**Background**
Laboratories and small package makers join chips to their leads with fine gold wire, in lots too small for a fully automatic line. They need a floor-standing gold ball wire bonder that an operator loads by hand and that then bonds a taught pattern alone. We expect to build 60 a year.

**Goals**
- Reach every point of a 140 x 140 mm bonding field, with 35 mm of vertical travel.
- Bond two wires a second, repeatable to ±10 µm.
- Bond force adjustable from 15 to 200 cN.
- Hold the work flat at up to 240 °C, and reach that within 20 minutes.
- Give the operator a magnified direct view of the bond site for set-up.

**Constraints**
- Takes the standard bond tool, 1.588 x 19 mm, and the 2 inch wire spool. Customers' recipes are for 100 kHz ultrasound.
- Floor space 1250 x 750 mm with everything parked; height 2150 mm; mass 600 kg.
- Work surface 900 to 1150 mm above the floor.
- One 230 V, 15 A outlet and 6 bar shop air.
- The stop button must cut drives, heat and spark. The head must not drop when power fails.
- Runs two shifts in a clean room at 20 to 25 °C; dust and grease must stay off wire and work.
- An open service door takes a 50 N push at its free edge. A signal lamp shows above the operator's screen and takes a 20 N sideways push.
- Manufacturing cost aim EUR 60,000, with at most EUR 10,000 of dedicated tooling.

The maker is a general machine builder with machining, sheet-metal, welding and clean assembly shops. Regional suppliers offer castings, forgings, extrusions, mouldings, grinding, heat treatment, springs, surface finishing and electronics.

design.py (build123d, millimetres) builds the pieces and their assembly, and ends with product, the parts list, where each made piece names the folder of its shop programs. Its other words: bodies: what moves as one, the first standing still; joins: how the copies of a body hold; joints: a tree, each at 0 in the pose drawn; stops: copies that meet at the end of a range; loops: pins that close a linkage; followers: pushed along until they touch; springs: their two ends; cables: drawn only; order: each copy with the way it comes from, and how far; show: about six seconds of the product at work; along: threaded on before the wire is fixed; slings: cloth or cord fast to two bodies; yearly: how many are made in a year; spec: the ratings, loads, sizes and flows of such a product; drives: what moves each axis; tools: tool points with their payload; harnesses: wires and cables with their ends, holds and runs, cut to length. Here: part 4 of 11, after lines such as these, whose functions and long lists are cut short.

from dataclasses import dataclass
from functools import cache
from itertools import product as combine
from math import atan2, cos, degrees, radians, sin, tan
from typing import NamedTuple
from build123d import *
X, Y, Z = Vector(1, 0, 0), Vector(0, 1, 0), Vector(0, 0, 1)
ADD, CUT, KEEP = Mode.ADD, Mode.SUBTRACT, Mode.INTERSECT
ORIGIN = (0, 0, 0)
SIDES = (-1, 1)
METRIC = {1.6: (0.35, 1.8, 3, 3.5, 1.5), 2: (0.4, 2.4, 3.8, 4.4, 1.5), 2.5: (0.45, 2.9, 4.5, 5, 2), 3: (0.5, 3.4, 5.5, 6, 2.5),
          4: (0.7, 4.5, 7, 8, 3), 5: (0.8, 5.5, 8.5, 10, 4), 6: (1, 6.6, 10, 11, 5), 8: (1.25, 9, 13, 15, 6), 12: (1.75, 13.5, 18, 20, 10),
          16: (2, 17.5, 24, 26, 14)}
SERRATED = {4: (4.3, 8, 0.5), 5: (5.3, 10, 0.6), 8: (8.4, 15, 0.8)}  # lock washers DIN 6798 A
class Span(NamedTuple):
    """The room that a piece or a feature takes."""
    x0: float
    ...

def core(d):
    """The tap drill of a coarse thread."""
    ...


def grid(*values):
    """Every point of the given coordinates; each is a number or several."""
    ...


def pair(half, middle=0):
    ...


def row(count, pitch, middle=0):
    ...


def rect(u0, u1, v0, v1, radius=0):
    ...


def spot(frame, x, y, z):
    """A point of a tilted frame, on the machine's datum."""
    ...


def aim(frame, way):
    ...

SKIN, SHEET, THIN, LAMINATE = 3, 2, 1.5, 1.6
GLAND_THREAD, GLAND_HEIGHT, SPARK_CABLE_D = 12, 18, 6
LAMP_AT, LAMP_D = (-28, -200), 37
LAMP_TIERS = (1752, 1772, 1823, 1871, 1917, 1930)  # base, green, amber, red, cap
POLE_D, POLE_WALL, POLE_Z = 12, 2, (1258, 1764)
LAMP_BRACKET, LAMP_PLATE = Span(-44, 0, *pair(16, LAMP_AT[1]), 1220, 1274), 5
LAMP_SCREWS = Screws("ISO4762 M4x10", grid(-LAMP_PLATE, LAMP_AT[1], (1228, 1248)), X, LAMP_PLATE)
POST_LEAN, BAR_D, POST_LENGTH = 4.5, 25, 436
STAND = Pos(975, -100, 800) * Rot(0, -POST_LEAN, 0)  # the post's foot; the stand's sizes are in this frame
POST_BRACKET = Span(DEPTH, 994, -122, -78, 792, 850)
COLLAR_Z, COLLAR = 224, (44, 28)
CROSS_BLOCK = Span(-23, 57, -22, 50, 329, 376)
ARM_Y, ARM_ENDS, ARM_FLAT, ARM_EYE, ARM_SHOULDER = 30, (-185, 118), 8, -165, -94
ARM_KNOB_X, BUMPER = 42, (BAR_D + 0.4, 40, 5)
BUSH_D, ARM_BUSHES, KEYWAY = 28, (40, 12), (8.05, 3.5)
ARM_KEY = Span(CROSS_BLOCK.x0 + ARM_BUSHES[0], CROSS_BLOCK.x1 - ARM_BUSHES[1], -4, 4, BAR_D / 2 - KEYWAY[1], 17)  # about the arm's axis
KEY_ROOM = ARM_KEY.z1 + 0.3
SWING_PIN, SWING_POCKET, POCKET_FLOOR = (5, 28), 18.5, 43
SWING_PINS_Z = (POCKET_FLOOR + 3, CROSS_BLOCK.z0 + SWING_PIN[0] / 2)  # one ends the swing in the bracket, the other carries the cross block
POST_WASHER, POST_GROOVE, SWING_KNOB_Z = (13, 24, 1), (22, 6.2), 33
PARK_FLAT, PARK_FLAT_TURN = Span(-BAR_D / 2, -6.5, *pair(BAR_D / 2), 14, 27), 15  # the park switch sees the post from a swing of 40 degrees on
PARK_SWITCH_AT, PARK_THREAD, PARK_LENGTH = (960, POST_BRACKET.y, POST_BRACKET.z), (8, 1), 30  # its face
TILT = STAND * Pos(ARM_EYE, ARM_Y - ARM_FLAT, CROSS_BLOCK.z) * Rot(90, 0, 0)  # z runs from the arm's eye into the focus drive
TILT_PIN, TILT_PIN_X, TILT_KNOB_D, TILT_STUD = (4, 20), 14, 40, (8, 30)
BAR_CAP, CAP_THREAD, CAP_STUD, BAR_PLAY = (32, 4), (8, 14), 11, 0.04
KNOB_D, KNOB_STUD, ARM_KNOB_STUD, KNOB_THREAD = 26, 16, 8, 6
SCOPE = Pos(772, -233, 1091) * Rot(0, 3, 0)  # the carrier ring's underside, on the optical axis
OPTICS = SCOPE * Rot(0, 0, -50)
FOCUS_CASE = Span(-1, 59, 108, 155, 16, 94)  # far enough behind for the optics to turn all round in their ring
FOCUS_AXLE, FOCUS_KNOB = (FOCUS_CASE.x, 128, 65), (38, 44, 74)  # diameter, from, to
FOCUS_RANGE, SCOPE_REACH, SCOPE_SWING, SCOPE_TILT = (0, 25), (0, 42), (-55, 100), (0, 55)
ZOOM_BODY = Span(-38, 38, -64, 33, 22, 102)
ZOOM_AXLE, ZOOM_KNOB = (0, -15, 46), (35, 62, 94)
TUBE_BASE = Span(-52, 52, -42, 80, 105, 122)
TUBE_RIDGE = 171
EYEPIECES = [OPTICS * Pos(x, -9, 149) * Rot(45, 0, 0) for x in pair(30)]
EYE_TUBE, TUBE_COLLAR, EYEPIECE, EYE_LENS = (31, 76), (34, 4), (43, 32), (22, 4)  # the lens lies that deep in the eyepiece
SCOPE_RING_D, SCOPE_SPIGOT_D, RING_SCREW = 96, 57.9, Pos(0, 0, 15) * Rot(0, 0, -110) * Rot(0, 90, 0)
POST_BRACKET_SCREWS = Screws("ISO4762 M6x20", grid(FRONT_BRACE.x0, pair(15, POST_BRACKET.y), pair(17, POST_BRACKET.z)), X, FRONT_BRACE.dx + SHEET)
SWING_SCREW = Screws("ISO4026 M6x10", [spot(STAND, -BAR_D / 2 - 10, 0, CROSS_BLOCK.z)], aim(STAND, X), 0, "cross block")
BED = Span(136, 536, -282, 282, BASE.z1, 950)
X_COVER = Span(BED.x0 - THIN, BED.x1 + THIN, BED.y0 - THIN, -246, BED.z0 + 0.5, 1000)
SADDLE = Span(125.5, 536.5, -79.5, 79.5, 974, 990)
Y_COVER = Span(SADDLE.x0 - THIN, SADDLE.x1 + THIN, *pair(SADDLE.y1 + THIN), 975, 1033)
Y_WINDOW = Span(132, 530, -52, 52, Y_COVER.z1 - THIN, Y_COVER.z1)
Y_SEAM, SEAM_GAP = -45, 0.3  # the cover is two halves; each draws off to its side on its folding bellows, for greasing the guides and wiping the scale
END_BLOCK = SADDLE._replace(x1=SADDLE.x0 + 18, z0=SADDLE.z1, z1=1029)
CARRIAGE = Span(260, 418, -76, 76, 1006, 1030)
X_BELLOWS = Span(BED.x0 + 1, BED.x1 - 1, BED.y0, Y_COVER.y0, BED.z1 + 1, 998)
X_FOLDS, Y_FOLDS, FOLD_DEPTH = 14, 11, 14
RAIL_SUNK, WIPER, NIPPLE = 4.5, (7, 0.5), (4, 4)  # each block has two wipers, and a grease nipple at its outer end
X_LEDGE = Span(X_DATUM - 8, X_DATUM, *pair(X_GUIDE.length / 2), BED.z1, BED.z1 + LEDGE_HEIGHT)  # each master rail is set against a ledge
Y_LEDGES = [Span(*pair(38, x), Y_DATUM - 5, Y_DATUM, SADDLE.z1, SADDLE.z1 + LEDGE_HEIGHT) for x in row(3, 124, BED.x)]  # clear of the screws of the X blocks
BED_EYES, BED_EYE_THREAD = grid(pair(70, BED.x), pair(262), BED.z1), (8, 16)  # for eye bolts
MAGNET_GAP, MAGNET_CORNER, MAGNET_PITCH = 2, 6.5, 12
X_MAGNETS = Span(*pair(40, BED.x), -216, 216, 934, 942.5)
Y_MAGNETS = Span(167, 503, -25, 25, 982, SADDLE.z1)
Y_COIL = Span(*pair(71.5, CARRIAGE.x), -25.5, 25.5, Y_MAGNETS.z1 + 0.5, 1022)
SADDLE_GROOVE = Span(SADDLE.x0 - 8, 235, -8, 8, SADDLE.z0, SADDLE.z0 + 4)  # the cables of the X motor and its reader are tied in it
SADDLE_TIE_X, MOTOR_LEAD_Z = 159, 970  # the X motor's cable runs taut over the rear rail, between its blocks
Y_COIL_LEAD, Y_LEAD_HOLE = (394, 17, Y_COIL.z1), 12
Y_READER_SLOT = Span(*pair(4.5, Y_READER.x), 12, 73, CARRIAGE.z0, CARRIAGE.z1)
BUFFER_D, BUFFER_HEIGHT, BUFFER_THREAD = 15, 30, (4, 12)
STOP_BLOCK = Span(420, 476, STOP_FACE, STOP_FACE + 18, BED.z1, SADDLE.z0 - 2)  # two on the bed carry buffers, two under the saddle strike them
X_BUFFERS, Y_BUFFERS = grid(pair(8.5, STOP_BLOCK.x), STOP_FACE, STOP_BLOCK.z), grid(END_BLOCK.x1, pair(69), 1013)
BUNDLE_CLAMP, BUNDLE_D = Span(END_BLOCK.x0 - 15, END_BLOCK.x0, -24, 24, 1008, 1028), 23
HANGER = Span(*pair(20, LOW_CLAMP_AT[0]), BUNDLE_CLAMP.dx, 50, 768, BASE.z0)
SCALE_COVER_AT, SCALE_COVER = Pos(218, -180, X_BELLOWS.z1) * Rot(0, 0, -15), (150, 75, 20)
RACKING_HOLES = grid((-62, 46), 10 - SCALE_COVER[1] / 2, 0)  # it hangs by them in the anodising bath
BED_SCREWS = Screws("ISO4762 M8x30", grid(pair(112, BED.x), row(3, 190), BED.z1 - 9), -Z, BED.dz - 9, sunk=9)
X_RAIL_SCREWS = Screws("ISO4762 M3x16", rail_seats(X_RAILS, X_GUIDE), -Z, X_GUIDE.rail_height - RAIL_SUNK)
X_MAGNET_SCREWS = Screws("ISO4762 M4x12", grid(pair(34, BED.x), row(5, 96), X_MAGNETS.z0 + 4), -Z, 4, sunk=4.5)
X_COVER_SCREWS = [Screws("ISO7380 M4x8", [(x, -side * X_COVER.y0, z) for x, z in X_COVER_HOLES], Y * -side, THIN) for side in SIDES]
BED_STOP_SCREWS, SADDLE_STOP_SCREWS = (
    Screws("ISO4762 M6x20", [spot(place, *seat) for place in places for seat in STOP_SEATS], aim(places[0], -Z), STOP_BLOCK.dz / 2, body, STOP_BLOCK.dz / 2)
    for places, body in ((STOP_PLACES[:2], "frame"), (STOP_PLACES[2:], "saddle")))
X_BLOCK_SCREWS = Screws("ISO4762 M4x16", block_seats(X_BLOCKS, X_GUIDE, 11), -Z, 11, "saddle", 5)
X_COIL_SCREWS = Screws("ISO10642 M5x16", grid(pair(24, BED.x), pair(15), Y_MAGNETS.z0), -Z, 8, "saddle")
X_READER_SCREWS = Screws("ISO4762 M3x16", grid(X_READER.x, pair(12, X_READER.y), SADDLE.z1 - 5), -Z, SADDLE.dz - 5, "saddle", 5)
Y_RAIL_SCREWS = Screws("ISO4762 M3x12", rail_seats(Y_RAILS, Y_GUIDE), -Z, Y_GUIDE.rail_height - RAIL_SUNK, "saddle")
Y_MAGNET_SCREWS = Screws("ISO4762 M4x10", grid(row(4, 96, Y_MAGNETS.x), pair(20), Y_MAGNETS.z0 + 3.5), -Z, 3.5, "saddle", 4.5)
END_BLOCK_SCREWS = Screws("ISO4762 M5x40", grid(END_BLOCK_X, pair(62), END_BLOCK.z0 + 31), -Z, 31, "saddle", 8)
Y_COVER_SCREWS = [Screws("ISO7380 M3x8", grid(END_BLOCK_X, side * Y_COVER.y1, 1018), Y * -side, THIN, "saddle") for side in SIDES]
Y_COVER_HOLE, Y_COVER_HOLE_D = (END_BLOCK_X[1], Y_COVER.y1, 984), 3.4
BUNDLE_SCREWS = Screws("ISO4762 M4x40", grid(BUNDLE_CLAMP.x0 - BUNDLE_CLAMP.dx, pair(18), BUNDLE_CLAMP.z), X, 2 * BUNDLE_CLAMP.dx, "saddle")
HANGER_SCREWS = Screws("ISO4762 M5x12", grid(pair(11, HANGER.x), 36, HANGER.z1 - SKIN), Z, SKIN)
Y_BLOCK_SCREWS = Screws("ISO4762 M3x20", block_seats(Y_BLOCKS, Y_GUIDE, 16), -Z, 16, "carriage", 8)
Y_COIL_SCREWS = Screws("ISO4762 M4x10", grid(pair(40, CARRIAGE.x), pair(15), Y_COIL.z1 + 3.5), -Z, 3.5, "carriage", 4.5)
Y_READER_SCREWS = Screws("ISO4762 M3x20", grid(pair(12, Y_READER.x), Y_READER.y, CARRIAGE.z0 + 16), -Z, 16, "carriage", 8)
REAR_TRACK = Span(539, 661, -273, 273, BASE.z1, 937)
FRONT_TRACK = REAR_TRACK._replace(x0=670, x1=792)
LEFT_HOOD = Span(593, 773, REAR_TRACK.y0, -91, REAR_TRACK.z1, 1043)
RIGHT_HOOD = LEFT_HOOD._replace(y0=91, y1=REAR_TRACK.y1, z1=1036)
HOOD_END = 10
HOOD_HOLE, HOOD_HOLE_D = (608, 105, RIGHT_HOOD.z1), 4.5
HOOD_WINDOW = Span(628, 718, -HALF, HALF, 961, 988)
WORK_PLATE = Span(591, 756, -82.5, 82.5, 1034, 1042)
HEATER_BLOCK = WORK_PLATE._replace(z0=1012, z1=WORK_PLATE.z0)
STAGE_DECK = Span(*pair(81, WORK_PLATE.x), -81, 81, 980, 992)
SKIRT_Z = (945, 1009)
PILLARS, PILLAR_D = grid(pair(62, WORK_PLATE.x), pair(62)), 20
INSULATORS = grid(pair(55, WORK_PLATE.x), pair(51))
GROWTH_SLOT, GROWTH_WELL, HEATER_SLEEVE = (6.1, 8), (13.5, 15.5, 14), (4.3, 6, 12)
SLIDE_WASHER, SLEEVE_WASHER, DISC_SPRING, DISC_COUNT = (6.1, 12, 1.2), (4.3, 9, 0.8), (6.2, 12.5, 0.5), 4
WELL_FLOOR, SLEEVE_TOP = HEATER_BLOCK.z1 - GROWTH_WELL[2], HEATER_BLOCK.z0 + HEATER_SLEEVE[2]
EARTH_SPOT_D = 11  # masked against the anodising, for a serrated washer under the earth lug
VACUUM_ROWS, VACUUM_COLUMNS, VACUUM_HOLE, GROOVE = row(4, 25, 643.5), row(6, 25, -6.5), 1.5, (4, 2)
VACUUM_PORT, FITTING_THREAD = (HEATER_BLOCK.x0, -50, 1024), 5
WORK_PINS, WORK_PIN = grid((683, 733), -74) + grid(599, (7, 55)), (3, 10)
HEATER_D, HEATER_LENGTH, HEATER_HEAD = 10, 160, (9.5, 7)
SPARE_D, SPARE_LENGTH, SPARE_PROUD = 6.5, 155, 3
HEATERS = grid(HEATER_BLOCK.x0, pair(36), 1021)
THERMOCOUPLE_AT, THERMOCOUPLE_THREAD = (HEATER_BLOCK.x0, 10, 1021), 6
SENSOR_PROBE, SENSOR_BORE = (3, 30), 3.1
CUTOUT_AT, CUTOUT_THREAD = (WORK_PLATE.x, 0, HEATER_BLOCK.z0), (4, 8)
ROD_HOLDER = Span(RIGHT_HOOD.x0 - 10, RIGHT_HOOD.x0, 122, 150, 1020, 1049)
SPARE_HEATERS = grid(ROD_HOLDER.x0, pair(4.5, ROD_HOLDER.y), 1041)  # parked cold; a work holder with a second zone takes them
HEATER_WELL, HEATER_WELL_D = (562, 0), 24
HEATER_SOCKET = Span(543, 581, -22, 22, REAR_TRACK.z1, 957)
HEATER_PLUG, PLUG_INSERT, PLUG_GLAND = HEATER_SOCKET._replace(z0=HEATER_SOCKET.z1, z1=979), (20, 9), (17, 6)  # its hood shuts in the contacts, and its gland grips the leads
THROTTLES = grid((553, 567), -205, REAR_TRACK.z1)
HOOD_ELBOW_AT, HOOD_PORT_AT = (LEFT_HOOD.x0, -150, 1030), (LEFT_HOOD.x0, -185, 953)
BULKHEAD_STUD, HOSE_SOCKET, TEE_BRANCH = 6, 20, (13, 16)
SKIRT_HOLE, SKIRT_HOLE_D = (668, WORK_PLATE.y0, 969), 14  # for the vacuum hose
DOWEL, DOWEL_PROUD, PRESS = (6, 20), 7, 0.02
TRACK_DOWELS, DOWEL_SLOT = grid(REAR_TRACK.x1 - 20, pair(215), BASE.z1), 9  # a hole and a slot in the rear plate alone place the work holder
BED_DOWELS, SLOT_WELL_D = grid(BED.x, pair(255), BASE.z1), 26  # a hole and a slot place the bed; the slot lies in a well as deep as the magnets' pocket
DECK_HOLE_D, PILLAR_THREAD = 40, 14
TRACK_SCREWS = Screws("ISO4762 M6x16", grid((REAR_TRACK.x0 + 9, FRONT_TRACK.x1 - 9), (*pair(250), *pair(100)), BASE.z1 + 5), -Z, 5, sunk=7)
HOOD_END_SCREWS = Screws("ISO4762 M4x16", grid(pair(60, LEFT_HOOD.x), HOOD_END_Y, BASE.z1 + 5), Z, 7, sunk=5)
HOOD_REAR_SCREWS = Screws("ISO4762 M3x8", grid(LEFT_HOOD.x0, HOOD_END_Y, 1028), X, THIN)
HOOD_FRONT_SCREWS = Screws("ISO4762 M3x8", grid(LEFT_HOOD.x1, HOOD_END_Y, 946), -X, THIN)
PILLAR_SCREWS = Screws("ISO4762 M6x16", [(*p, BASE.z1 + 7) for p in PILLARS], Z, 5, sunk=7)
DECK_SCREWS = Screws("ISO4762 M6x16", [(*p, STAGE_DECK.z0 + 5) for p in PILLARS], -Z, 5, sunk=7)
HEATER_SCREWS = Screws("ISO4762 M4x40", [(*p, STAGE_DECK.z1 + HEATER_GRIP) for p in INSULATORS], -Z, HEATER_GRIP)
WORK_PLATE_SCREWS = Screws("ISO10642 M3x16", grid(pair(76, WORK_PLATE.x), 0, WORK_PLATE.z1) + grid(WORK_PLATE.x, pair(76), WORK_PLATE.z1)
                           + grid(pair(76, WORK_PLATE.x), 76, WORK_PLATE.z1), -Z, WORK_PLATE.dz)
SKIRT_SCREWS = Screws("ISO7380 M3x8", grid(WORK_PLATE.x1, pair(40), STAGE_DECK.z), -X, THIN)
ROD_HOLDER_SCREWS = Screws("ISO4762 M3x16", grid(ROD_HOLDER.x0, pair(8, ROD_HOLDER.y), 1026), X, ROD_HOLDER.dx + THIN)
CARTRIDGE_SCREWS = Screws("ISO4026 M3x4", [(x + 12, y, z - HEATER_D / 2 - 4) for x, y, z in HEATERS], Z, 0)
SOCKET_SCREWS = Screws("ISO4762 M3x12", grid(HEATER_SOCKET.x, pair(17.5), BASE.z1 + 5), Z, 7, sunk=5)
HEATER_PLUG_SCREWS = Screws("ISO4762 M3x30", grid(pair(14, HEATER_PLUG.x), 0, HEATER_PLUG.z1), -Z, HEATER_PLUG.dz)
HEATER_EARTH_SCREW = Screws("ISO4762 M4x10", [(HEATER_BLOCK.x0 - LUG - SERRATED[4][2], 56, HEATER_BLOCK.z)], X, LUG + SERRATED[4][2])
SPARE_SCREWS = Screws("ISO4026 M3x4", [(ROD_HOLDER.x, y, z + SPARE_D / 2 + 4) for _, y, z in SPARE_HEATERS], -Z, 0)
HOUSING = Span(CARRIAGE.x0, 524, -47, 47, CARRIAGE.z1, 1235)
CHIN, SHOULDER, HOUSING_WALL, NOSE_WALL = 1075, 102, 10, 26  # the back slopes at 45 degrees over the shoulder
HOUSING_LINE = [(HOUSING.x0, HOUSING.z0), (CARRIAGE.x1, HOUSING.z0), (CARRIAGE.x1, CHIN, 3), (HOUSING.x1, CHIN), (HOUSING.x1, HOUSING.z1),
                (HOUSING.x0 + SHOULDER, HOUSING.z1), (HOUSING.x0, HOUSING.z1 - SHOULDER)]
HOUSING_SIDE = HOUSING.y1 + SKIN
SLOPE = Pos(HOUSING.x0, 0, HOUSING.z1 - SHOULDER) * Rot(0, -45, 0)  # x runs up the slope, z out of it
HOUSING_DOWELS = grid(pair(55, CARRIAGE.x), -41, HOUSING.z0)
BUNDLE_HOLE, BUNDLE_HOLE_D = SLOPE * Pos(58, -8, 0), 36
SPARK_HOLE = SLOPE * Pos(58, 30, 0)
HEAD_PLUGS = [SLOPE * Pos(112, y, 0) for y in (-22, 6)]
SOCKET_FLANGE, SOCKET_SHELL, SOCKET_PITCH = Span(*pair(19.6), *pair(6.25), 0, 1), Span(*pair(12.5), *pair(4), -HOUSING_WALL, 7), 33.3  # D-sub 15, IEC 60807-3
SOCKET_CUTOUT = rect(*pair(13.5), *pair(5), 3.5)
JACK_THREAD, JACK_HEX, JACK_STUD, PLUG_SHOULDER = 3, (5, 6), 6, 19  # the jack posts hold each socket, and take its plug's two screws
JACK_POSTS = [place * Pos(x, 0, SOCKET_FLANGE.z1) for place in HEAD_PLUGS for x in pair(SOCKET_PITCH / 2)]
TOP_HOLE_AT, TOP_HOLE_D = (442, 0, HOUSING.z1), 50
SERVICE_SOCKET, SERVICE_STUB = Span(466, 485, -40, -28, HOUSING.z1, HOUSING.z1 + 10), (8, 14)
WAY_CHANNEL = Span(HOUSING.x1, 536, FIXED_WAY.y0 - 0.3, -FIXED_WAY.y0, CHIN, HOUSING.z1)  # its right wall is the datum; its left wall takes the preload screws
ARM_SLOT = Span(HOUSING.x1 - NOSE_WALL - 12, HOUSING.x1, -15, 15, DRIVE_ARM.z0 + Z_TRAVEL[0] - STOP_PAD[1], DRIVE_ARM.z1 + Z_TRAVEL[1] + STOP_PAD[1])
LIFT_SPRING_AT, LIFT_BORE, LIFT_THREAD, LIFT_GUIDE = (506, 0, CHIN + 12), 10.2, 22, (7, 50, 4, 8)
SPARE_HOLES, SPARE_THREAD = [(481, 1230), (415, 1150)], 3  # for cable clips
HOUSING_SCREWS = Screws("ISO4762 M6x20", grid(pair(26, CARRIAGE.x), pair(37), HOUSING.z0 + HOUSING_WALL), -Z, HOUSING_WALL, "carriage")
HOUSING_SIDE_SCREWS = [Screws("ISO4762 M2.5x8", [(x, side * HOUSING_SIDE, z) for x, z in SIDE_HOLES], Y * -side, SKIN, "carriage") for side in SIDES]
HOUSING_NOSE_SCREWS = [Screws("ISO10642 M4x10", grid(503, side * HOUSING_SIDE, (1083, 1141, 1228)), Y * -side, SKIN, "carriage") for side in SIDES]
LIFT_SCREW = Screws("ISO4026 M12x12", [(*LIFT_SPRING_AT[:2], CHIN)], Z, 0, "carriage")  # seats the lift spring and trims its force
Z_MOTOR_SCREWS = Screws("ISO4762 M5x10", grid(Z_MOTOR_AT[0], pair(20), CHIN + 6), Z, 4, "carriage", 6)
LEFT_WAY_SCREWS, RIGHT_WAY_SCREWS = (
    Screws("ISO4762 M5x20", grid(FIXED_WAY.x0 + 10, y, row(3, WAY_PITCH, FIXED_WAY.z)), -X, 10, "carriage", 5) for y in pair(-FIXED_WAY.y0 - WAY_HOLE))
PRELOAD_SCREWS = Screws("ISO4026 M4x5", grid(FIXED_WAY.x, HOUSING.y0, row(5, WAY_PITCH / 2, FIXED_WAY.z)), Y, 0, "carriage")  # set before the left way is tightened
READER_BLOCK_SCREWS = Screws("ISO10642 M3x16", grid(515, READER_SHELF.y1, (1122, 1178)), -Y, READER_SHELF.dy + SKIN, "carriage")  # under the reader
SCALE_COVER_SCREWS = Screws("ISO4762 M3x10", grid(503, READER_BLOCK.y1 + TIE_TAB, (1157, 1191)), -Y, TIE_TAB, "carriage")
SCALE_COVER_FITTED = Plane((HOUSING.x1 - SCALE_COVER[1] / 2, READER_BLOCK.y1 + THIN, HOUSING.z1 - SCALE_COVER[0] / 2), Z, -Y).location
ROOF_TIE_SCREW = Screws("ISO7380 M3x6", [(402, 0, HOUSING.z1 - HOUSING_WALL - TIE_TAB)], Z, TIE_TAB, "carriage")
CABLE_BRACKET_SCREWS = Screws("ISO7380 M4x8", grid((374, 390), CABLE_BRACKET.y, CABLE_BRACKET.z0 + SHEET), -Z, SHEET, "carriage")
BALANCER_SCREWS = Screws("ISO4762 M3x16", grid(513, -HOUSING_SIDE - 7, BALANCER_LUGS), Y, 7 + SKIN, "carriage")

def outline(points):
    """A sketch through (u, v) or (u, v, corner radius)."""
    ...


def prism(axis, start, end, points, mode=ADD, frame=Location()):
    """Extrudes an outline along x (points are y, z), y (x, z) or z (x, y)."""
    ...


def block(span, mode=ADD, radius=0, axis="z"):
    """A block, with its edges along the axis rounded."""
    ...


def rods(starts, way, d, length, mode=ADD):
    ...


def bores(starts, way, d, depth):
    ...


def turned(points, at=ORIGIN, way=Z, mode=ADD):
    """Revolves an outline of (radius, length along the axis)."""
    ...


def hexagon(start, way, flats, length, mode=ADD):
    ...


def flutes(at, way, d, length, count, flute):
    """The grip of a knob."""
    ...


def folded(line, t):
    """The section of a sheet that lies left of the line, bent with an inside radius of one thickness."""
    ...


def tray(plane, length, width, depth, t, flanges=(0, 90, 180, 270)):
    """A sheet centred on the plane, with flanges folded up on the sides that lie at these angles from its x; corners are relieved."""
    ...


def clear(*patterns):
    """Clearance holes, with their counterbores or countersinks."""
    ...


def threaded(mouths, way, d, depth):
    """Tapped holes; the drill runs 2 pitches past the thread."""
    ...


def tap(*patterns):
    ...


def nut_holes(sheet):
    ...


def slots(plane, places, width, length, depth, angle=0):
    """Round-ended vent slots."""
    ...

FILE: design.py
def make_lamp_bracket():
    b = LAMP_BRACKET
    with BuildPart() as part:
        prism("y", b.y0, b.y1, folded([(b.x1, b.z0), (b.x1, b.z1), (b.x0, b.z1)], LAMP_PLATE))
        bores([(*LAMP_AT, b.z1)], -Z, POLE_D + 0.5, LAMP_PLATE)
        clear(LAMP_SCREWS)
    return part.part


def make_lamp_pole():
    """Tube 12 x 2, with M12 x 1 at both ends."""
    with BuildPart() as part:
        turned(rect(POLE_D / 2 - POLE_WALL, POLE_D / 2, 0, POLE_Z[1] - POLE_Z[0]))
    return part.part


def make_lamp_base():
    height, socket = LAMP_TIERS[1] - LAMP_TIERS[0], POLE_Z[1] - LAMP_TIERS[0]
    with BuildPart() as part:
        turned([(POLE_D / 2, 0), (15, 0, 2), (17.5, height), (0, height), (0, socket), (POLE_D / 2, socket)])
    return part.part


def make_lamp_tier(k):
    height = LAMP_TIERS[k + 1] - LAMP_TIERS[k]
    with BuildPart() as part:
        turned([(0, 0), (LAMP_D / 2, 0, 0.8), (LAMP_D / 2, height, 0.8 if k < 4 else 5), (0, height)])
    return part.part


# ---------------------------------------------------------------- Microscope and its stand

def make_post_bracket():
    """The post turns in its greased bore; the post's pin runs in a pocket whose ends limit the swing."""
    b, pin, (first, last), depth = POST_BRACKET, SWING_PIN[0], SCOPE_SWING, 10
    with BuildPart() as part:
        prism("z", b.z0, b.z1, [(b.x0, b.y0), (b.x1, b.y0, 12), (b.x1, b.y1, 12), (b.x0, b.y1)])
        revolve(STAND * Rot(0, 0, first) * Plane.XZ.location * outline(rect(0, SWING_POCKET, POCKET_FLOOR, POCKET_FLOOR + depth)),
                Axis(STAND.position, aim(STAND, Z)), last - first, mode=CUT)
        for angle in SCOPE_SWING:
            slots(Plane(STAND * Pos(0, 0, POCKET_FLOOR) * Rot(0, 0, angle)), [(SWING_POCKET / 2, 0)], pin, SWING_POCKET, depth)
        bores([STAND.position], aim(STAND, Z), BAR_D, b.dz)
        bores([STAND.position], aim(STAND, -Z), BAR_D - 0.4, POST_WASHER[2])  # the drill runs past the reamer
        bores([(b.x0, *PARK_SWITCH_AT[1:])], X, PARK_THREAD[0], STAND.position.X - b.x0)
        bores([spot(STAND, 0, 0, SWING_KNOB_Z)], Y, KNOB_THREAD, b.dy)
        tap(POST_BRACKET_SCREWS)
    return part.part


def make_scope_post():
    """The swing knob's stud bears in the groove at its foot, and keeps it from being lifted out."""
    (neck, width), f = POST_GROOVE, PARK_FLAT
    with BuildPart() as part:
        rods([ORIGIN], Z, BAR_D - BAR_PLAY, POST_LENGTH)
        chamfer(part.edges().filter_by(GeomType.CIRCLE), 1)
        turned(rect(neck / 2, BAR_D / 2, *pair(width / 2, SWING_KNOB_Z)), mode=CUT)
        prism("z", f.z0, f.z1, rect(*f[:4]), CUT, Rot(0, 0, PARK_FLAT_TURN))
        bores(grid(-BAR_D / 2, 0, SWING_PINS_Z), X, SWING_PIN[0] - PRESS, BAR_D)
        threaded([(0, 0, POST_LENGTH)], -Z, *CAP_THREAD)
    return part.part


def make_scope_arm():
    """Two flats at its inner end take the focus drive. A key keeps the microscope from turning the arm over; the keyway's ends limit the reach."""
    (inner, outer), (width, depth), reach = ARM_ENDS, KEYWAY, SCOPE_REACH[1]
    with BuildPart() as part:
        rods([(inner, 0, 0)], X, BAR_D - BAR_PLAY, outer - inner)
        chamfer(part.edges().filter_by(GeomType.CIRCLE), 1)
        for side in SIDES:
            block(Span(inner, ARM_SHOULDER, *pair(4, side * (ARM_FLAT + 4)), *pair(BAR_D / 2)), CUT)
        slots(Plane.XY.offset(BAR_D / 2 - depth), [(ARM_KEY.x - reach / 2, 0)], width, reach + ARM_KEY.dx, depth)
        bores([(ARM_EYE, -ARM_FLAT, 0)], Y, TILT_STUD[0] + 0.1, 2 * ARM_FLAT)
        bores([(ARM_EYE + TILT_PIN_X, -ARM_FLAT, 0)], Y, TILT_PIN[0] - PRESS, 2 * ARM_FLAT)
        threaded([(outer, 0, 0)], -X, *CAP_THREAD)
    return part.part


def make_bar_cap():
    (d, height), r, neck, relief = BAR_CAP, CAP_THREAD[0] / 2, 3.1, 2.5
    with BuildPart() as part:
        turned([(0, -CAP_STUD), (r - 1, -CAP_STUD), (r, 1 - CAP_STUD), (r, -relief), (neck, -relief), (neck, 0), (d / 2, 0), (d / 2, height - 1), (d / 2 - 1, height), (0, height)])
    return part.part


def make_post_collar():
    d, height = COLLAR
    with BuildPart() as part:
        rods([ORIGIN], Z, d, height)
        chamfer(part.edges().filter_by(GeomType.CIRCLE), 1)
        bores([ORIGIN], Z, BAR_D, height)
        bores([(0, 0, height / 2)], -Y, KNOB_THREAD, d)
    return part.part


def make_cross_block():
    """A notch in its underside sits on the post's pin. The arm slides in two bushes, with the key between them."""
    b, pin = CROSS_BLOCK, SWING_PIN[0]
    with BuildPart() as part:
        block(b, radius=3)
        slots(Plane.XY.offset(b.z0), [(SWING_POCKET / 2, 0)], pin + 0.1, SWING_POCKET + 1, pin)
        bores([(0, 0, b.z0)], Z, BAR_D, b.dz)
        bores([(b.x0, ARM_Y, b.z)], X, BUSH_D - PRESS, b.dx)
        block(Span(b.x0, b.x1, *pair(KEYWAY[0] / 2, ARM_Y), b.z, b.z + KEY_ROOM), CUT)
        bores([(ARM_KNOB_X, ARM_Y, b.z)], Z, KNOB_THREAD, b.dz)
        bores([(0, 0, b.z)], -X, SWING_SCREW.d, -b.x0)
    return part.part


def make_arm_key():
    """The arm knob presses it onto the keyway's floor."""
    k = ARM_KEY
    with BuildPart() as part:
        with BuildSketch(Plane((k.x, k.y, k.z0))):
            SlotOverall(k.dx, k.dy)
        extrude(amount=k.dz)
    return part.part


def make_tilt_knob():
    """Its hub's face is the origin; the stud is the hinge pin of the focus drive."""
    (d, length), r, top = TILT_STUD, TILT_KNOB_D / 2, 25
    with BuildPart() as part:
        turned([(0, -length), (d / 2 - 0.8, -length), (d / 2, 0.8 - length), (d / 2, 0), (9, 0), (9, top - 14), (r, top - 11, 1), (r, top, 3), (0, top)])
        flutes(ORIGIN, Z, 2 * r + 3, top, 7, 10)
    return part.part


def make_clamp_knob(stud):
    """Its stud's tip is the origin."""
    top = stud + 23
    with BuildPart() as part:
        turned([(0, 0), (2.4, 0), (3, 0.6), (3, stud), (6.5, stud), (6.5, top - 14), (KNOB_D / 2, top - 12, 1), (KNOB_D / 2, top, 3), (0, top)])
        flutes((0, 0, stud), Z, KNOB_D + 1.5, top, 12, 3)
    return part.part


def dovetail(play=0):
    return [(FOCUS_CASE.x + side * (half - play), FOCUS_CASE.y0 + depth - play) for side, half, depth in ((-1, 12, 0), (1, 12, 0), (1, 17, 9), (-1, 17, 9))]


def make_focus_case():
    """The arm's pin runs in a curved groove in its back, whose ends limit the tilt."""
    eye, pin, tilt = SCOPE.inverse() * TILT, TILT_PIN[0], SCOPE_TILT[1]
    way, depth = aim(eye, Z), TILT_PIN[1] - 2 * ARM_FLAT + 1
    with BuildPart() as part:
        block(FOCUS_CASE, radius=6, axis="y")
        prism("z", FOCUS_CASE.z0, FOCUS_CASE.z1, dovetail(), CUT)
        bores([eye.position], way, TILT_STUD[0], TILT_STUD[1] - 2 * ARM_FLAT + 3)
        revolve(eye * Plane.XZ.location * outline(rect(*pair(pin / 2 + 0.3, TILT_PIN_X), 0, depth)), Axis(eye.position, way), tilt, mode=CUT)
        for angle in SCOPE_TILT:
            slots(Plane(eye * Rot(0, 0, angle)), [(TILT_PIN_X, 0)], pin, pin + 1, depth)
        d, start, end = FOCUS_KNOB
        for side in SIDES:
            turned([(0, FOCUS_CASE.dx / 2), (14, FOCUS_CASE.dx / 2), (14, start), (d / 2 + 1, start, 2), (d / 2 - 1, end, 3), (0, end)], FOCUS_AXLE, X * side)
            flutes(Vector(FOCUS_AXLE) + X * side * (start + 5), X * side, d + 1, end, 18, 3.6)
    return part.part


def make_focus_carrier():
    face, ring = FOCUS_CASE.y0, SCOPE_RING_D / 2
    with BuildPart() as part:
        turned([(29, 0), (ring - 8, 0), (ring, 10, 4), (ring, ZOOM_BODY.z0), (29, ZOOM_BODY.z0)])
        prism("z", 2, ZOOM_BODY.z0 - 1, [(-22, 32), (26, 32), (FOCUS_CASE.x + 26, face - 8), (FOCUS_CASE.x - 26, face - 8)])
        block(Span(*pair(26, FOCUS_CASE.x), face - 8, face - 0.1, 2, FOCUS_CASE.z1))
        prism("z", 2, FOCUS_CASE.z1, dovetail(0.2))
        bores([RING_SCREW.position], aim(RING_SCREW, Z), KNOB_THREAD, ring)
    return part.part


def make_carrier_screw():
    """Clamps the microscope in the carrier's ring."""
    r = SCOPE_RING_D / 2
    with BuildPart() as part:
        turned([(0, SCOPE_SPIGOT_D / 2), (3, SCOPE_SPIGOT_D / 2), (3, r + 2), (5.5, r + 2), (5.5, r + 9, 1.5), (0, r + 9)])
    return part.part


def make_zoom_body():
    b, seam = ZOOM_BODY, 46
    plan = lambda less: [(b.x0 + less, b.y0 + 3 + less, 5), (0, b.y0 - 4 + less, 110), (b.x1 - less, b.y0 + 3 + less, 5), (b.x1 - less, b.y1 - less, 10), (b.x0 + less, b.y1 - less, 10)]
    d, start, end = ZOOM_KNOB
    with BuildPart() as part:
        loft([Pos(0, 0, z) * outline(plan(less)) for z, less in ((b.z0, 2), (seam - 0.5, 0), (seam, 0.8), (seam + 0.5, 0), (b.z1 - 3, 1), (b.z1, 4))], ruled=True)
        rods([ORIGIN], Z, SCOPE_SPIGOT_D, b.z0)
        for side in SIDES:
            turned([(0, 30), (22, 30), (d / 2 - 1, start), (d / 2 + 1, start), (d / 2 - 1, end, 3), (3.5, end), (3.5, end - 4), (0, end - 4)], ZOOM_AXLE, X * side)
            flutes(Vector(ZOOM_AXLE) + X * side * (start + 4), X * side, d + 1, end, 16, 3.6)
    return part.part


def make_objective():
    with BuildPart() as part:
        turned([(0, -5), (27, -5), (27, -8), (33, -8, 1.5), (33, 0), (0, 0)])
    return part.part


def make_binocular_body():
    b = TUBE_BASE
    plan = lambda less: [(b.x0 + less, b.y0 + less, 36), (b.x1 - less, b.y0 + less, 36), (b.x1 - 6 - 2 * less, b.y1, 16), (b.x0 + 6 + 2 * less, b.y1, 16)]
    root = spot(OPTICS.inverse(), *EYEPIECES[0].position)
    slope = lambda z: (root.Y + z - root.Z, z)
    with BuildPart() as part:
        loft([Pos(0, 0, z) * outline(plan(less)) for z, less in ((b.z0, 2), (b.z1 - 1, 0), (b.z1 - 0.5, 0.7), (b.z1, 0), (TUBE_RIDGE + 1, 6))], ruled=True)
        prism("x", b.x0, b.x1, [(b.y0 - 1, b.z0), (b.y1 + 1, b.z0), (b.y1 + 1, b.z1 + 2), (31, TUBE_RIDGE, 26), (*slope(TUBE_RIDGE), 18), (*slope(b.z1 + 4), 6), (b.y0 - 1, b.z1 + 1)], KEEP)
        rods([(0, 0, ZOOM_BODY.z1)], Z, 56, b.z0 - ZOOM_BODY.z1)
    return part.part


def make_eye_tube():
    with BuildPart() as part:
        rods([ORIGIN], Z, *EYE_TUBE)
    return part.part


def make_eyepiece():
    r, height, (lens, depth) = EYEPIECE[0] / 2, EYEPIECE[1], EYE_LENS
    with BuildPart() as part:
        turned([(0, 0), (r - 3, 0), (r - 1, 3), (r - 1, 11), (r - 2, 11), (r - 2, 13), (r, 13), (r, height - 4, 2), (r - 4, height),
                (lens / 2 + 1, height), (lens / 2, height - depth), (0, height - depth)])
    return part.part


def make_eye_lens():
    r = EYE_LENS[0] / 2
    with BuildPart() as part:
        turned([(0, 0), (r, 0), (r, 0.5), (r / 2, 2, 36), (0, 2)])
    return part.part


# ---------------------------------------------------------------- XY table

def magnet_pocket(track):
    return rect(*pair(track.dx / 2 + MAGNET_GAP, track.x), *pair(track.dy / 2 + MAGNET_GAP, track.y), MAGNET_CORNER)


def make_x_bed():
    with BuildPart() as part:
        block(BED, radius=2)
        block(X_LEDGE)
        prism("z", X_MAGNETS.z0, BED.z1, magnet_pocket(X_MAGNETS), CUT)
        threaded(BED_EYES, -Z, *BED_EYE_THREAD)
        bores(BED_DOWELS[:1], Z, DOWEL[0] + PRESS, BED.dz)
        slots(Plane.XY.offset(BED.z0), [BED_DOWELS[1][:2]], DOWEL[0] + 2 * PRESS, DOWEL_SLOT, BED.dz, 90)
        bores([(*BED_DOWELS[1][:2], BED.z1)], -Z, SLOT_WELL_D, BED.z1 - X_MAGNETS.z0)
        clear(BED_SCREWS)
        tap(X_RAIL_SCREWS, X_MAGNET_SCREWS, BED_STOP_SCREWS, *X_COVER_SCREWS)
    return part.part


@cache
def make_rail(guide):
    r, h = guide.width / 2, guide.rail_height
    half = [(r, 0), (r, h - 5), (r - 1.2, h - 3.8), (r - 1.2, h - 2.7), (r, h - 1.5), (r, h)]
    holes = grid(row(guide.holes, guide.pitch), 0, h)
    with BuildPart() as part:
        prism("x", *pair(guide.length / 2), half + [(-y, z) for y, z in half[::-1]])
        bores(holes, -Z, 3.5, h)
        bores(holes, -Z, 6, RAIL_SUNK)
    return part.part


@cache
def make_guide_block(guide):
    r, h, low = guide.width / 2 + 0.04, guide.rail_height, 4
    half = [(r, low), (r, h - 5), (r - 1.2, h - 3.8), (r - 1.2, h - 2.7), (r, h - 1.5), (r, h + 0.04)]
    (wiper, step), end = WIPER, guide.block_length / 2
    with BuildPart() as part:
        block(Span(*pair(end - wiper), *pair(guide.block_width / 2), low, guide.height))
        block(Span(*pair(end), *pair(guide.block_width / 2 - step), low, guide.height - step))
        hexagon((end, 0, (h + guide.height - step) / 2), X, *NIPPLE)
        prism("x", *pair(end), half + [(-y, z) for y, z in half[::-1]], CUT)
        bores(grid(*[pair(v / 2) for v in guide.block_holes], guide.height), -Z, guide.thread, 6)
    return part.part


def make_magnet_track(span, fixing):
    """Magnets of alternate polarity on a steel back, between two rows of screws."""
    with BuildPart() as part:
        block(span)
        along_x = span.dx > span.dy
        length, width = (span.dx, span.dy) if along_x else (span.dy, span.dx)
        with Locations(Pos(span.x, span.y, span.z1) * Rot(0, 0, 0 if along_x else 90)):
            with GridLocations(MAGNET_PITCH, 0, round(length / MAGNET_PITCH) - 1, 1):
                Box(2, width - 22, 6, mode=CUT)
        clear(fixing)
    return part.part


def make_strip(span):
    with BuildPart() as part:
        block(span)
    return part.part


def make_tapped_unit(span, fixing):
    """A motor's coil unit or a read head."""
    with BuildPart() as part:
        block(span)
        tap(fixing)
    return part.part


def make_buffer():
    with BuildPart() as part:
        turned([(0, -10), (2, -10), (2, 0), (BUFFER_D / 2, 0), (BUFFER_D / 2, BUFFER_HEIGHT, 1), (0, BUFFER_HEIGHT)])
    return part.part


def make_stop_block():
    with BuildPart() as part:
        block(STOP_BLOCK, radius=2)
        threaded(X_BUFFERS, Y, *BUFFER_THREAD)
        clear(BED_STOP_SCREWS)
    return part.part


def make_saddle():
    with BuildPart() as part:
        block(SADDLE, radius=2)
        for ledge in Y_LEDGES:
            block(ledge)
        prism("z", Y_MAGNETS.z0, SADDLE.z1, magnet_pocket(Y_MAGNETS), CUT)
        block(SADDLE_GROOVE, CUT, 6.5)
        bores(grid(SADDLE_TIE_X, pair(5), SADDLE.z0), Z, 5.5, SADDLE.dz)
        bores(Y_MAGNET_SCREWS.mouths, -Z, Y_MAGNET_SCREWS.d, SADDLE.dz)
        clear(X_BLOCK_SCREWS, X_COIL_SCREWS, X_READER_SCREWS)
        tap(Y_RAIL_SCREWS, END_BLOCK_SCREWS, SADDLE_STOP_SCREWS, *Y_COVER_SCREWS)
    return part.part


def make_end_block():
    with BuildPart() as part:
        block(END_BLOCK, radius=2)
        threaded(Y_BUFFERS, -X, *BUFFER_THREAD)
        clear(END_BLOCK_SCREWS)
        tap(BUNDLE_SCREWS, *Y_COVER_SCREWS)
    return part.part


def make_carriage():
    with BuildPart() as part:
        block(CARRIAGE, radius=2)
        block(CARRIAGE._replace(y0=Y_COIL.y0 - 1, y1=Y_COIL.y1 + 1, z1=Y_COIL.z1), CUT)
        block(Y_READER_SLOT, CUT, 4)
        bores([Y_COIL_LEAD], Z, Y_LEAD_HOLE, CARRIAGE.dz)
        bores(HOUSING_DOWELS, -Z, DOWEL[0] - PRESS, CARRIAGE.dz)
        clear(Y_BLOCK_SCREWS, Y_COIL_SCREWS, Y_READER_SCREWS)
        tap(HOUSING_SCREWS)
    return part.part


def make_x_cover():
    c = X_COVER
    with BuildPart() as part:
        tray(Plane((c.x, c.y0, c.z), -X, Y), c.dx, c.dz, c.dy, THIN, (0, 90, 180))
        clear(X_COVER_SCREWS[0])
    return part.part


def y_cover_half(side):
    """It meets the other half at the front, and ends beside the bundle's clamp at the back."""
    c = Y_COVER
    tray(Plane((c.x, 0, c.z1), X, -Z), c.dx, c.dy, c.dz, THIN)
    block(Y_WINDOW, CUT, 2)
    for ends, edge in (((c.x0, c.x), side * (BUNDLE_CLAMP.y1 + SEAM_GAP)), ((c.x, c.x1), Y_SEAM + side * SEAM_GAP)):
        block(Span(*ends, *sorted((edge, -side * c.y1)), c.z0, c.z1), CUT)
    clear(Y_COVER_SCREWS[SIDES.index(side)])


def make_left_y_cover():
    with BuildPart() as part:
        y_cover_half(-1)
    return part.part


def make_right_y_cover():
    with BuildPart() as part:
        y_cover_half(1)
        bores([Y_COVER_HOLE], -Y, Y_COVER_HOLE_D, THIN)
    return part.part


def pleats(start, end, folds, crest, root):
    """A zigzag with a flat end frame at both ends."""
    frame, step = 2, (end - start - 4) / (2 * folds)
    return [(start, crest), *[(start + frame + k * step, root if k % 2 else crest) for k in range(2 * folds + 1)], (end, crest)]


def make_x_bellows():
    """A pleated hood over the rails, open below."""
    b, cloth = X_BELLOWS, 3
    hood = lambda less: [(b.x0 + less, b.z0), (b.x0 + less, b.z1 - less), (b.x1 - less, b.z1 - less), (b.x1 - less, b.z0)]
    with BuildPart() as part:
        loft([Plane.XZ.offset(-y) * outline(hood(less) + hood(less + cloth)[::-1]) for y, less in pleats(b.y0, b.y1, X_FOLDS, 0, FOLD_DEPTH - cloth)], ruled=True)
    return part.part


def make_y_bellows(b):
    with BuildPart() as part:
        prism("y", b.y0, b.y1, pleats(b.x0, b.x1, Y_FOLDS, b.z1, b.z1 - FOLD_DEPTH) + pleats(b.x0, b.x1, Y_FOLDS, b.z0 + FOLD_DEPTH, b.z0)[::-1])
        for x in (b.x0, b.x1 - 1.5):
            block(b._replace(x0=x, x1=x + 1.5))
    return part.part


def make_bundle_clamp():
    c = BUNDLE_CLAMP
    with BuildPart() as part:
        block(c, radius=1)
        bores([(c.x0, 0, c.z0)], Z, BUNDLE_D, c.dz)
        clear(BUNDLE_SCREWS)
    return part.part


def make_clamp_hanger():
    h = HANGER
    with BuildPart() as part:
        prism("x", h.x0, h.x1, folded([(h.y1, h.z1), (h.y0, h.z1), (h.y0, h.z0)], SKIN))
        clear(HANGER_SCREWS)
        nut_holes("Clamp hanger")
    return part.part


def make_scale_cover():
    length, width, depth = SCALE_COVER
    with BuildPart() as part:
        tray(Plane.XY, length, width, depth, THIN, (0, 90))
        fixing = [spot(SCALE_COVER_FITTED.inverse(), *(mouth + Y * THIN)) for mouth in SCALE_COVER_SCREWS.mouths]
        bores([*fixing, *RACKING_HOLES], Z, METRIC[SCALE_COVER_SCREWS.d][1], THIN)
    return part.part

# ---------------------------------------------------------------- Work holder

def make_rear_track_plate():
    with BuildPart() as part:
        block(REAR_TRACK, radius=1)
        bores([(*HEATER_WELL, REAR_TRACK.z0)], Z, HEATER_WELL_D, REAR_TRACK.dz)
        bores(THROTTLES, -Z, FITTING_THREAD, REAR_TRACK.dz)
        bores(TRACK_DOWELS[:1], Z, DOWEL[0] + PRESS, REAR_TRACK.dz)
        slots(Plane.XY.offset(REAR_TRACK.z0), [TRACK_DOWELS[1][:2]], DOWEL[0] + 2 * PRESS, DOWEL_SLOT, REAR_TRACK.dz, 90)
        clear(TRACK_SCREWS, HOOD_END_SCREWS, PILLAR_SCREWS, SOCKET_SCREWS)
    return part.part


def make_front_track_plate():
    with BuildPart() as part:
        block(FRONT_TRACK, radius=1)
        clear(TRACK_SCREWS, HOOD_END_SCREWS, PILLAR_SCREWS)
    return part.part


def hood_end(h):
    back, front, top = h.x0 + THIN, h.x1 - THIN, h.z1 - THIN
    with BuildPart() as part:
        prism("y", h.y0, h.y0 + HOOD_END, [(back, h.z0), (front, h.z0), (front, top, 2), (back, top, 2)])
        block(HOOD_WINDOW, CUT, 5.5, "y")
        tap(HOOD_END_SCREWS, HOOD_REAR_SCREWS, HOOD_FRONT_SCREWS)
    return part.part


def make_left_hood_end():
    return hood_end(LEFT_HOOD)


def make_right_hood_end():
    return hood_end(RIGHT_HOOD)


def hood_sheet(h):
    prism("y", h.y0, h.y1, folded([(h.x1, h.z0), (h.x1, h.z1), (h.x0, h.z1), (h.x0, h.z0)], THIN))
    clear(HOOD_REAR_SCREWS, HOOD_FRONT_SCREWS)


def make_left_track_hood():
    with BuildPart() as part:
        hood_sheet(LEFT_HOOD)
        bores([HOOD_ELBOW_AT, HOOD_PORT_AT], X, 5.2, THIN)
    return part.part


def make_right_track_hood():
    with BuildPart() as part:
        hood_sheet(RIGHT_HOOD)
        bores([HOOD_HOLE], -Z, HOOD_HOLE_D, THIN)
        clear(ROD_HOLDER_SCREWS)
    return part.part


def make_stage_pillar():
    height = STAGE_DECK.z0 - REAR_TRACK.z1
    with BuildPart() as part:
        turned(rect(core(DECK_SCREWS.d) / 2, PILLAR_D / 2, 0, height))
        bores([ORIGIN, (0, 0, height - PILLAR_THREAD)], Z, DECK_SCREWS.d, PILLAR_THREAD)
    return part.part


def make_stage_deck():
    with BuildPart() as part:
        block(STAGE_DECK, radius=3)
        bores([(STAGE_DECK.x, 0, STAGE_DECK.z0)], Z, DECK_HOLE_D, STAGE_DECK.dz)
        clear(DECK_SCREWS)
        tap(HEATER_SCREWS, SKIRT_SCREWS)
    return part.part


def make_stage_skirt():
    w = WORK_PLATE
    with BuildPart() as part:
        prism("z", *SKIRT_Z, folded([(STAGE_DECK.x0, w.y0), (w.x1, w.y0), (w.x1, w.y1), (STAGE_DECK.x0, w.y1)], THIN))
        bores([SKIRT_HOLE], Y, SKIRT_HOLE_D, THIN)
        clear(SKIRT_SCREWS)
    return part.part


def make_heater_block():
    """Grooves in its lapped top lead the vacuum to the work plate's holes."""
    b, (width, depth) = HEATER_BLOCK, GROOVE
    field = Span(VACUUM_ROWS[0], VACUUM_ROWS[-1], VACUUM_COLUMNS[0], VACUUM_COLUMNS[-1], b.z1 - depth, b.z1)
    floor = Plane.XY.offset(field.z0)
    with BuildPart() as part:
        block(b, radius=1)
        slots(floor, grid(VACUUM_ROWS, field.y), width, field.dy + width, depth, 90)
        slots(floor, [(field.x, 0)], width, field.dx, depth)
        bores([VACUUM_PORT], X, FITTING_THREAD, 6)
        bores([VACUUM_PORT], X, core(FITTING_THREAD), VACUUM_ROWS[0] - b.x0 + 2)
        bores([(VACUUM_ROWS[0], *VACUUM_PORT[1:])], Z, 3.3, b.dz)
        bores(HEATERS, X, HEATER_D, b.dx)
        bores([(seat.X, seat.Y, HEATERS[0][2]) for seat in CARTRIDGE_SCREWS.seats], -Z, CARTRIDGE_SCREWS.d, b.dz)
        threaded([THERMOCOUPLE_AT], X, THERMOCOUPLE_THREAD, 10)
        bores([THERMOCOUPLE_AT], X, SENSOR_BORE, SENSOR_PROBE[1])
        threaded([CUTOUT_AT], Z, *CUTOUT_THREAD)
        for x, y in INSULATORS:
            outward = degrees(atan2(y, x - b.x))
            slots(Plane.XY.offset(b.z1 - GROWTH_WELL[2]), [(x, y)], *GROWTH_WELL, outward)
            slots(Plane.XY.offset(b.z0), [(x, y)], *GROWTH_SLOT, b.dz, outward)
        bores(HEATER_EARTH_SCREW.mouths, X, EARTH_SPOT_D, SERRATED[4][2])
        tap(WORK_PLATE_SCREWS, HEATER_EARTH_SCREW)
    return part.part


def make_work_plate():
    with BuildPart() as part:
        block(WORK_PLATE, radius=1)
        bores(grid(VACUUM_ROWS, VACUUM_COLUMNS, WORK_PLATE.z0), Z, VACUUM_HOLE, WORK_PLATE.dz)
        bores([(*p, WORK_PLATE.z0) for p in WORK_PINS], Z, WORK_PIN[0] - PRESS, WORK_PLATE.dz)
        clear(WORK_PLATE_SCREWS)
    return part.part


def make_disc_spring():
    """A stack in series, as fitted, with an inner edge at each end."""
    bore, outside, t = DISC_SPRING
    pitch = (SLEEVE_TOP - WELL_FLOOR - SLIDE_WASHER[2]) / DISC_COUNT
    inner, outer, cone, land = bore / 2, outside / 2, pitch - t, 0.4
    with BuildPart() as part:
        turned([(inner, 0), (inner + land, 0), (outer, cone), (outer, pitch), (outer - land, pitch), (inner, t)])
        for k in (1, 2):
            mirror(about=Plane.XY.offset(k * pitch))
    return part.part


def make_thermocouple():
    """A spring in its nipple presses the tip onto the floor of its bore."""
    d, length = SENSOR_PROBE
    with BuildPart() as part:
        turned([(0, -length), (d / 2, -length), (d / 2, -8), (3, -8), (3, 0), (2.5, 0), (2.5, 10), (0, 10)])
        hexagon(ORIGIN, Z, 10, 4)
    return part.part


def make_cutout():
    with BuildPart() as part:
        turned([(0, -6), (2, -6), (2, 0), (8, 0), (8, 12), (0, 12)])
    return part.part


def make_rod_holder():
    h, bevel = ROD_HOLDER, 5
    with BuildPart() as part:
        prism("x", h.x0, h.x1, [(h.y0, h.z0), (h.y1, h.z0), (h.y1, h.z1 - bevel), (h.y1 - bevel, h.z1), (h.y0 + bevel, h.z1), (h.y0, h.z1 - bevel)])
        bores(SPARE_HEATERS, X, SPARE_D, h.dx)
        bores([(h.x, y, z) for _, y, z in SPARE_HEATERS], Z, SPARE_SCREWS.d, h.dz)
        clear(ROD_HOLDER_SCREWS)
    return part.part


def make_heater_socket():
    with BuildPart() as part:
        block(HEATER_SOCKET, radius=6)
        rods([(*HEATER_WELL, HEATER_SOCKET.z0)], -Z, HEATER_WELL_D - 1, 10)
        bores([(*HEATER_WELL, HEATER_SOCKET.z1)], -Z, PLUG_INSERT[0] + 0.3, PLUG_INSERT[1] + 0.5)
        tap(SOCKET_SCREWS, HEATER_PLUG_SCREWS)
    return part.part


def make_heater_plug():
    with BuildPart() as part:
        block(HEATER_PLUG, radius=6)
        fillet(part.edges().group_by(Axis.Z)[-1], 2)
        rods([(*HEATER_WELL, HEATER_PLUG.z0)], -Z, *PLUG_INSERT)
        hexagon((*HEATER_WELL, HEATER_PLUG.z1), Z, *PLUG_GLAND)
        clear(HEATER_PLUG_SCREWS)
    return part.part


def make_throttle_body():
    with BuildPart() as part:
        turned([(1.2, -5), (2.5, -5), (2.5, 0), (4, 0), (4, 12), (1.2, 12)])
        hexagon((0, 0, 1), Z, 9, 6)
        bores([ORIGIN], Z, 2.4, 12)
    return part.part


def make_throttle_head():
    with BuildPart() as part:
        turned([(1.2, 12), (5.5, 12), (5.5, 17), (4.5, 18), (4.5, 28), (5.5, 29), (5.5, 35), (1.2, 35)])
    return part.part


def make_hose_socket():
    """Screwed onto a fitting's stud from inside the hood."""
    with BuildPart() as part:
        hexagon(ORIGIN, Z, 11, 8)
        rods([ORIGIN], Z, 10.5, HOSE_SOCKET)
        bores([ORIGIN], Z, 5, 6)
        bores([ORIGIN], Z, 4, HOSE_SOCKET)
    return part.part


def make_hose_tee():
    """A hose socket with a branch along x."""
    height, reach = TEE_BRANCH
    with BuildPart() as part:
        add(make_hose_socket())
        rods([(2.5, 0, height)], X, 9.5, reach - 2.5)
        bores([(0, 0, height)], X, 3.5, reach)
    return part.part


def make_hose_fitting():
    with BuildPart() as part:
        turned([(1.2, -4), (2.5, -4), (2.5, 0), (5, 0), (5, HOSE_SOCKET), (2, HOSE_SOCKET), (2, 4), (1.2, 4)])
    return part.part


def make_vacuum_filter():
    """Its needle bleeds a litre a minute of clean air into the line, so that the work comes free when the ejector stops."""
    with BuildPart() as part:
        turned([(1, -BULKHEAD_STUD), (2.5, -BULKHEAD_STUD), (2.5, 0), (11, 0), (11, 14, 2), (6, 14), (6, 20), (3, 20), (3, 48), (1, 48)])
    return part.part


# ---------------------------------------------------------------- Head housing and Z axis

def make_housing_frame():
    h, w, r = HOUSING, HOUSING_WALL, 11
    inset = w * tan(radians(22.5))
    room = [(h.x0 + w, h.z0 + w, r), (CARRIAGE.x1 - w, h.z0 + w, r), (CARRIAGE.x1 - w, CHIN + w, r), (h.x1 - NOSE_WALL, CHIN + w, r), (h.x1 - NOSE_WALL, h.z1 - w, r),
            (h.x0 + SHOULDER + inset, h.z1 - w, r), (h.x0 + w, h.z1 - SHOULDER - inset, r)]
    with BuildPart() as part:
        prism("y", h.y0, h.y1, [p[:2] for p in HOUSING_LINE])
        prism("y", h.y0, h.y1, room, CUT)
        block(WAY_CHANNEL._replace(y0=h.y0, y1=h.y1))
        block(WAY_CHANNEL, CUT)
        bores(PRELOAD_SCREWS.seats, Y, PRELOAD_SCREWS.d, PRELOAD_SCREWS.length)
        bores(LIFT_SCREW.seats, Z, LIFT_BORE, ARM_SLOT.z - CHIN)
        bores(LIFT_SCREW.seats, Z, LIFT_SCREW.d, LIFT_THREAD)
        block(ARM_SLOT, CUT, 5.5, "x")
        bores([TOP_HOLE_AT], -Z, TOP_HOLE_D, w)
        bores([(*Y_COIL_LEAD[:2], h.z0)], Z, Y_LEAD_HOLE, w + r)
        block(Y_READER_SLOT._replace(y1=h.y1 - 5, z0=h.z0, z1=h.z0 + w), CUT, 4)
        bores(HOUSING_DOWELS, Z, DOWEL[0] + PRESS, w)
        bores([(SERVICE_SOCKET.x, SERVICE_SOCKET.y, h.z1)], -Z, SERVICE_STUB[0] + 0.2, w)
        for hole, d in ((BUNDLE_HOLE, BUNDLE_HOLE_D), (SPARK_HOLE, GLAND_THREAD)):
            bores([hole.position], aim(SLOPE, -Z), d, w)
        for place in HEAD_PLUGS:
            prism("z", -w, 0, SOCKET_CUTOUT, CUT, place)
        for s in (CABLE_BRACKET_SCREWS, ROOF_TIE_SCREW):
            bores(s.mouths, s.way, s.d, w)
        threaded([spot(post, 0, 0, -SOCKET_FLANGE.dz) for post in JACK_POSTS], aim(SLOPE, -Z), JACK_THREAD, JACK_STUD)
        clear(HOUSING_SCREWS, Z_MOTOR_SCREWS)
        tap(*HOUSING_SIDE_SCREWS, *HOUSING_NOSE_SCREWS, LEFT_WAY_SCREWS, RIGHT_WAY_SCREWS, READER_BLOCK_SCREWS, BALANCER_SCREWS)
    return part.part


def make_left_housing_side():
    with BuildPart() as part:
        prism("y", -HOUSING_SIDE, HOUSING.y0, HOUSING_LINE)
        clear(HOUSING_SIDE_SCREWS[0], HOUSING_NOSE_SCREWS[0], BALANCER_SCREWS)
    return part.part


def make_right_housing_side():
    with BuildPart() as part:
        prism("y", HOUSING.y1, HOUSING_SIDE, HOUSING_LINE)
        bores([(x, HOUSING.y1, z) for x, z in SPARE_HOLES], Y, SPARE_THREAD, SKIN)
        clear(HOUSING_SIDE_SCREWS[1], HOUSING_NOSE_SCREWS[1], READER_BLOCK_SCREWS)
    return part.part
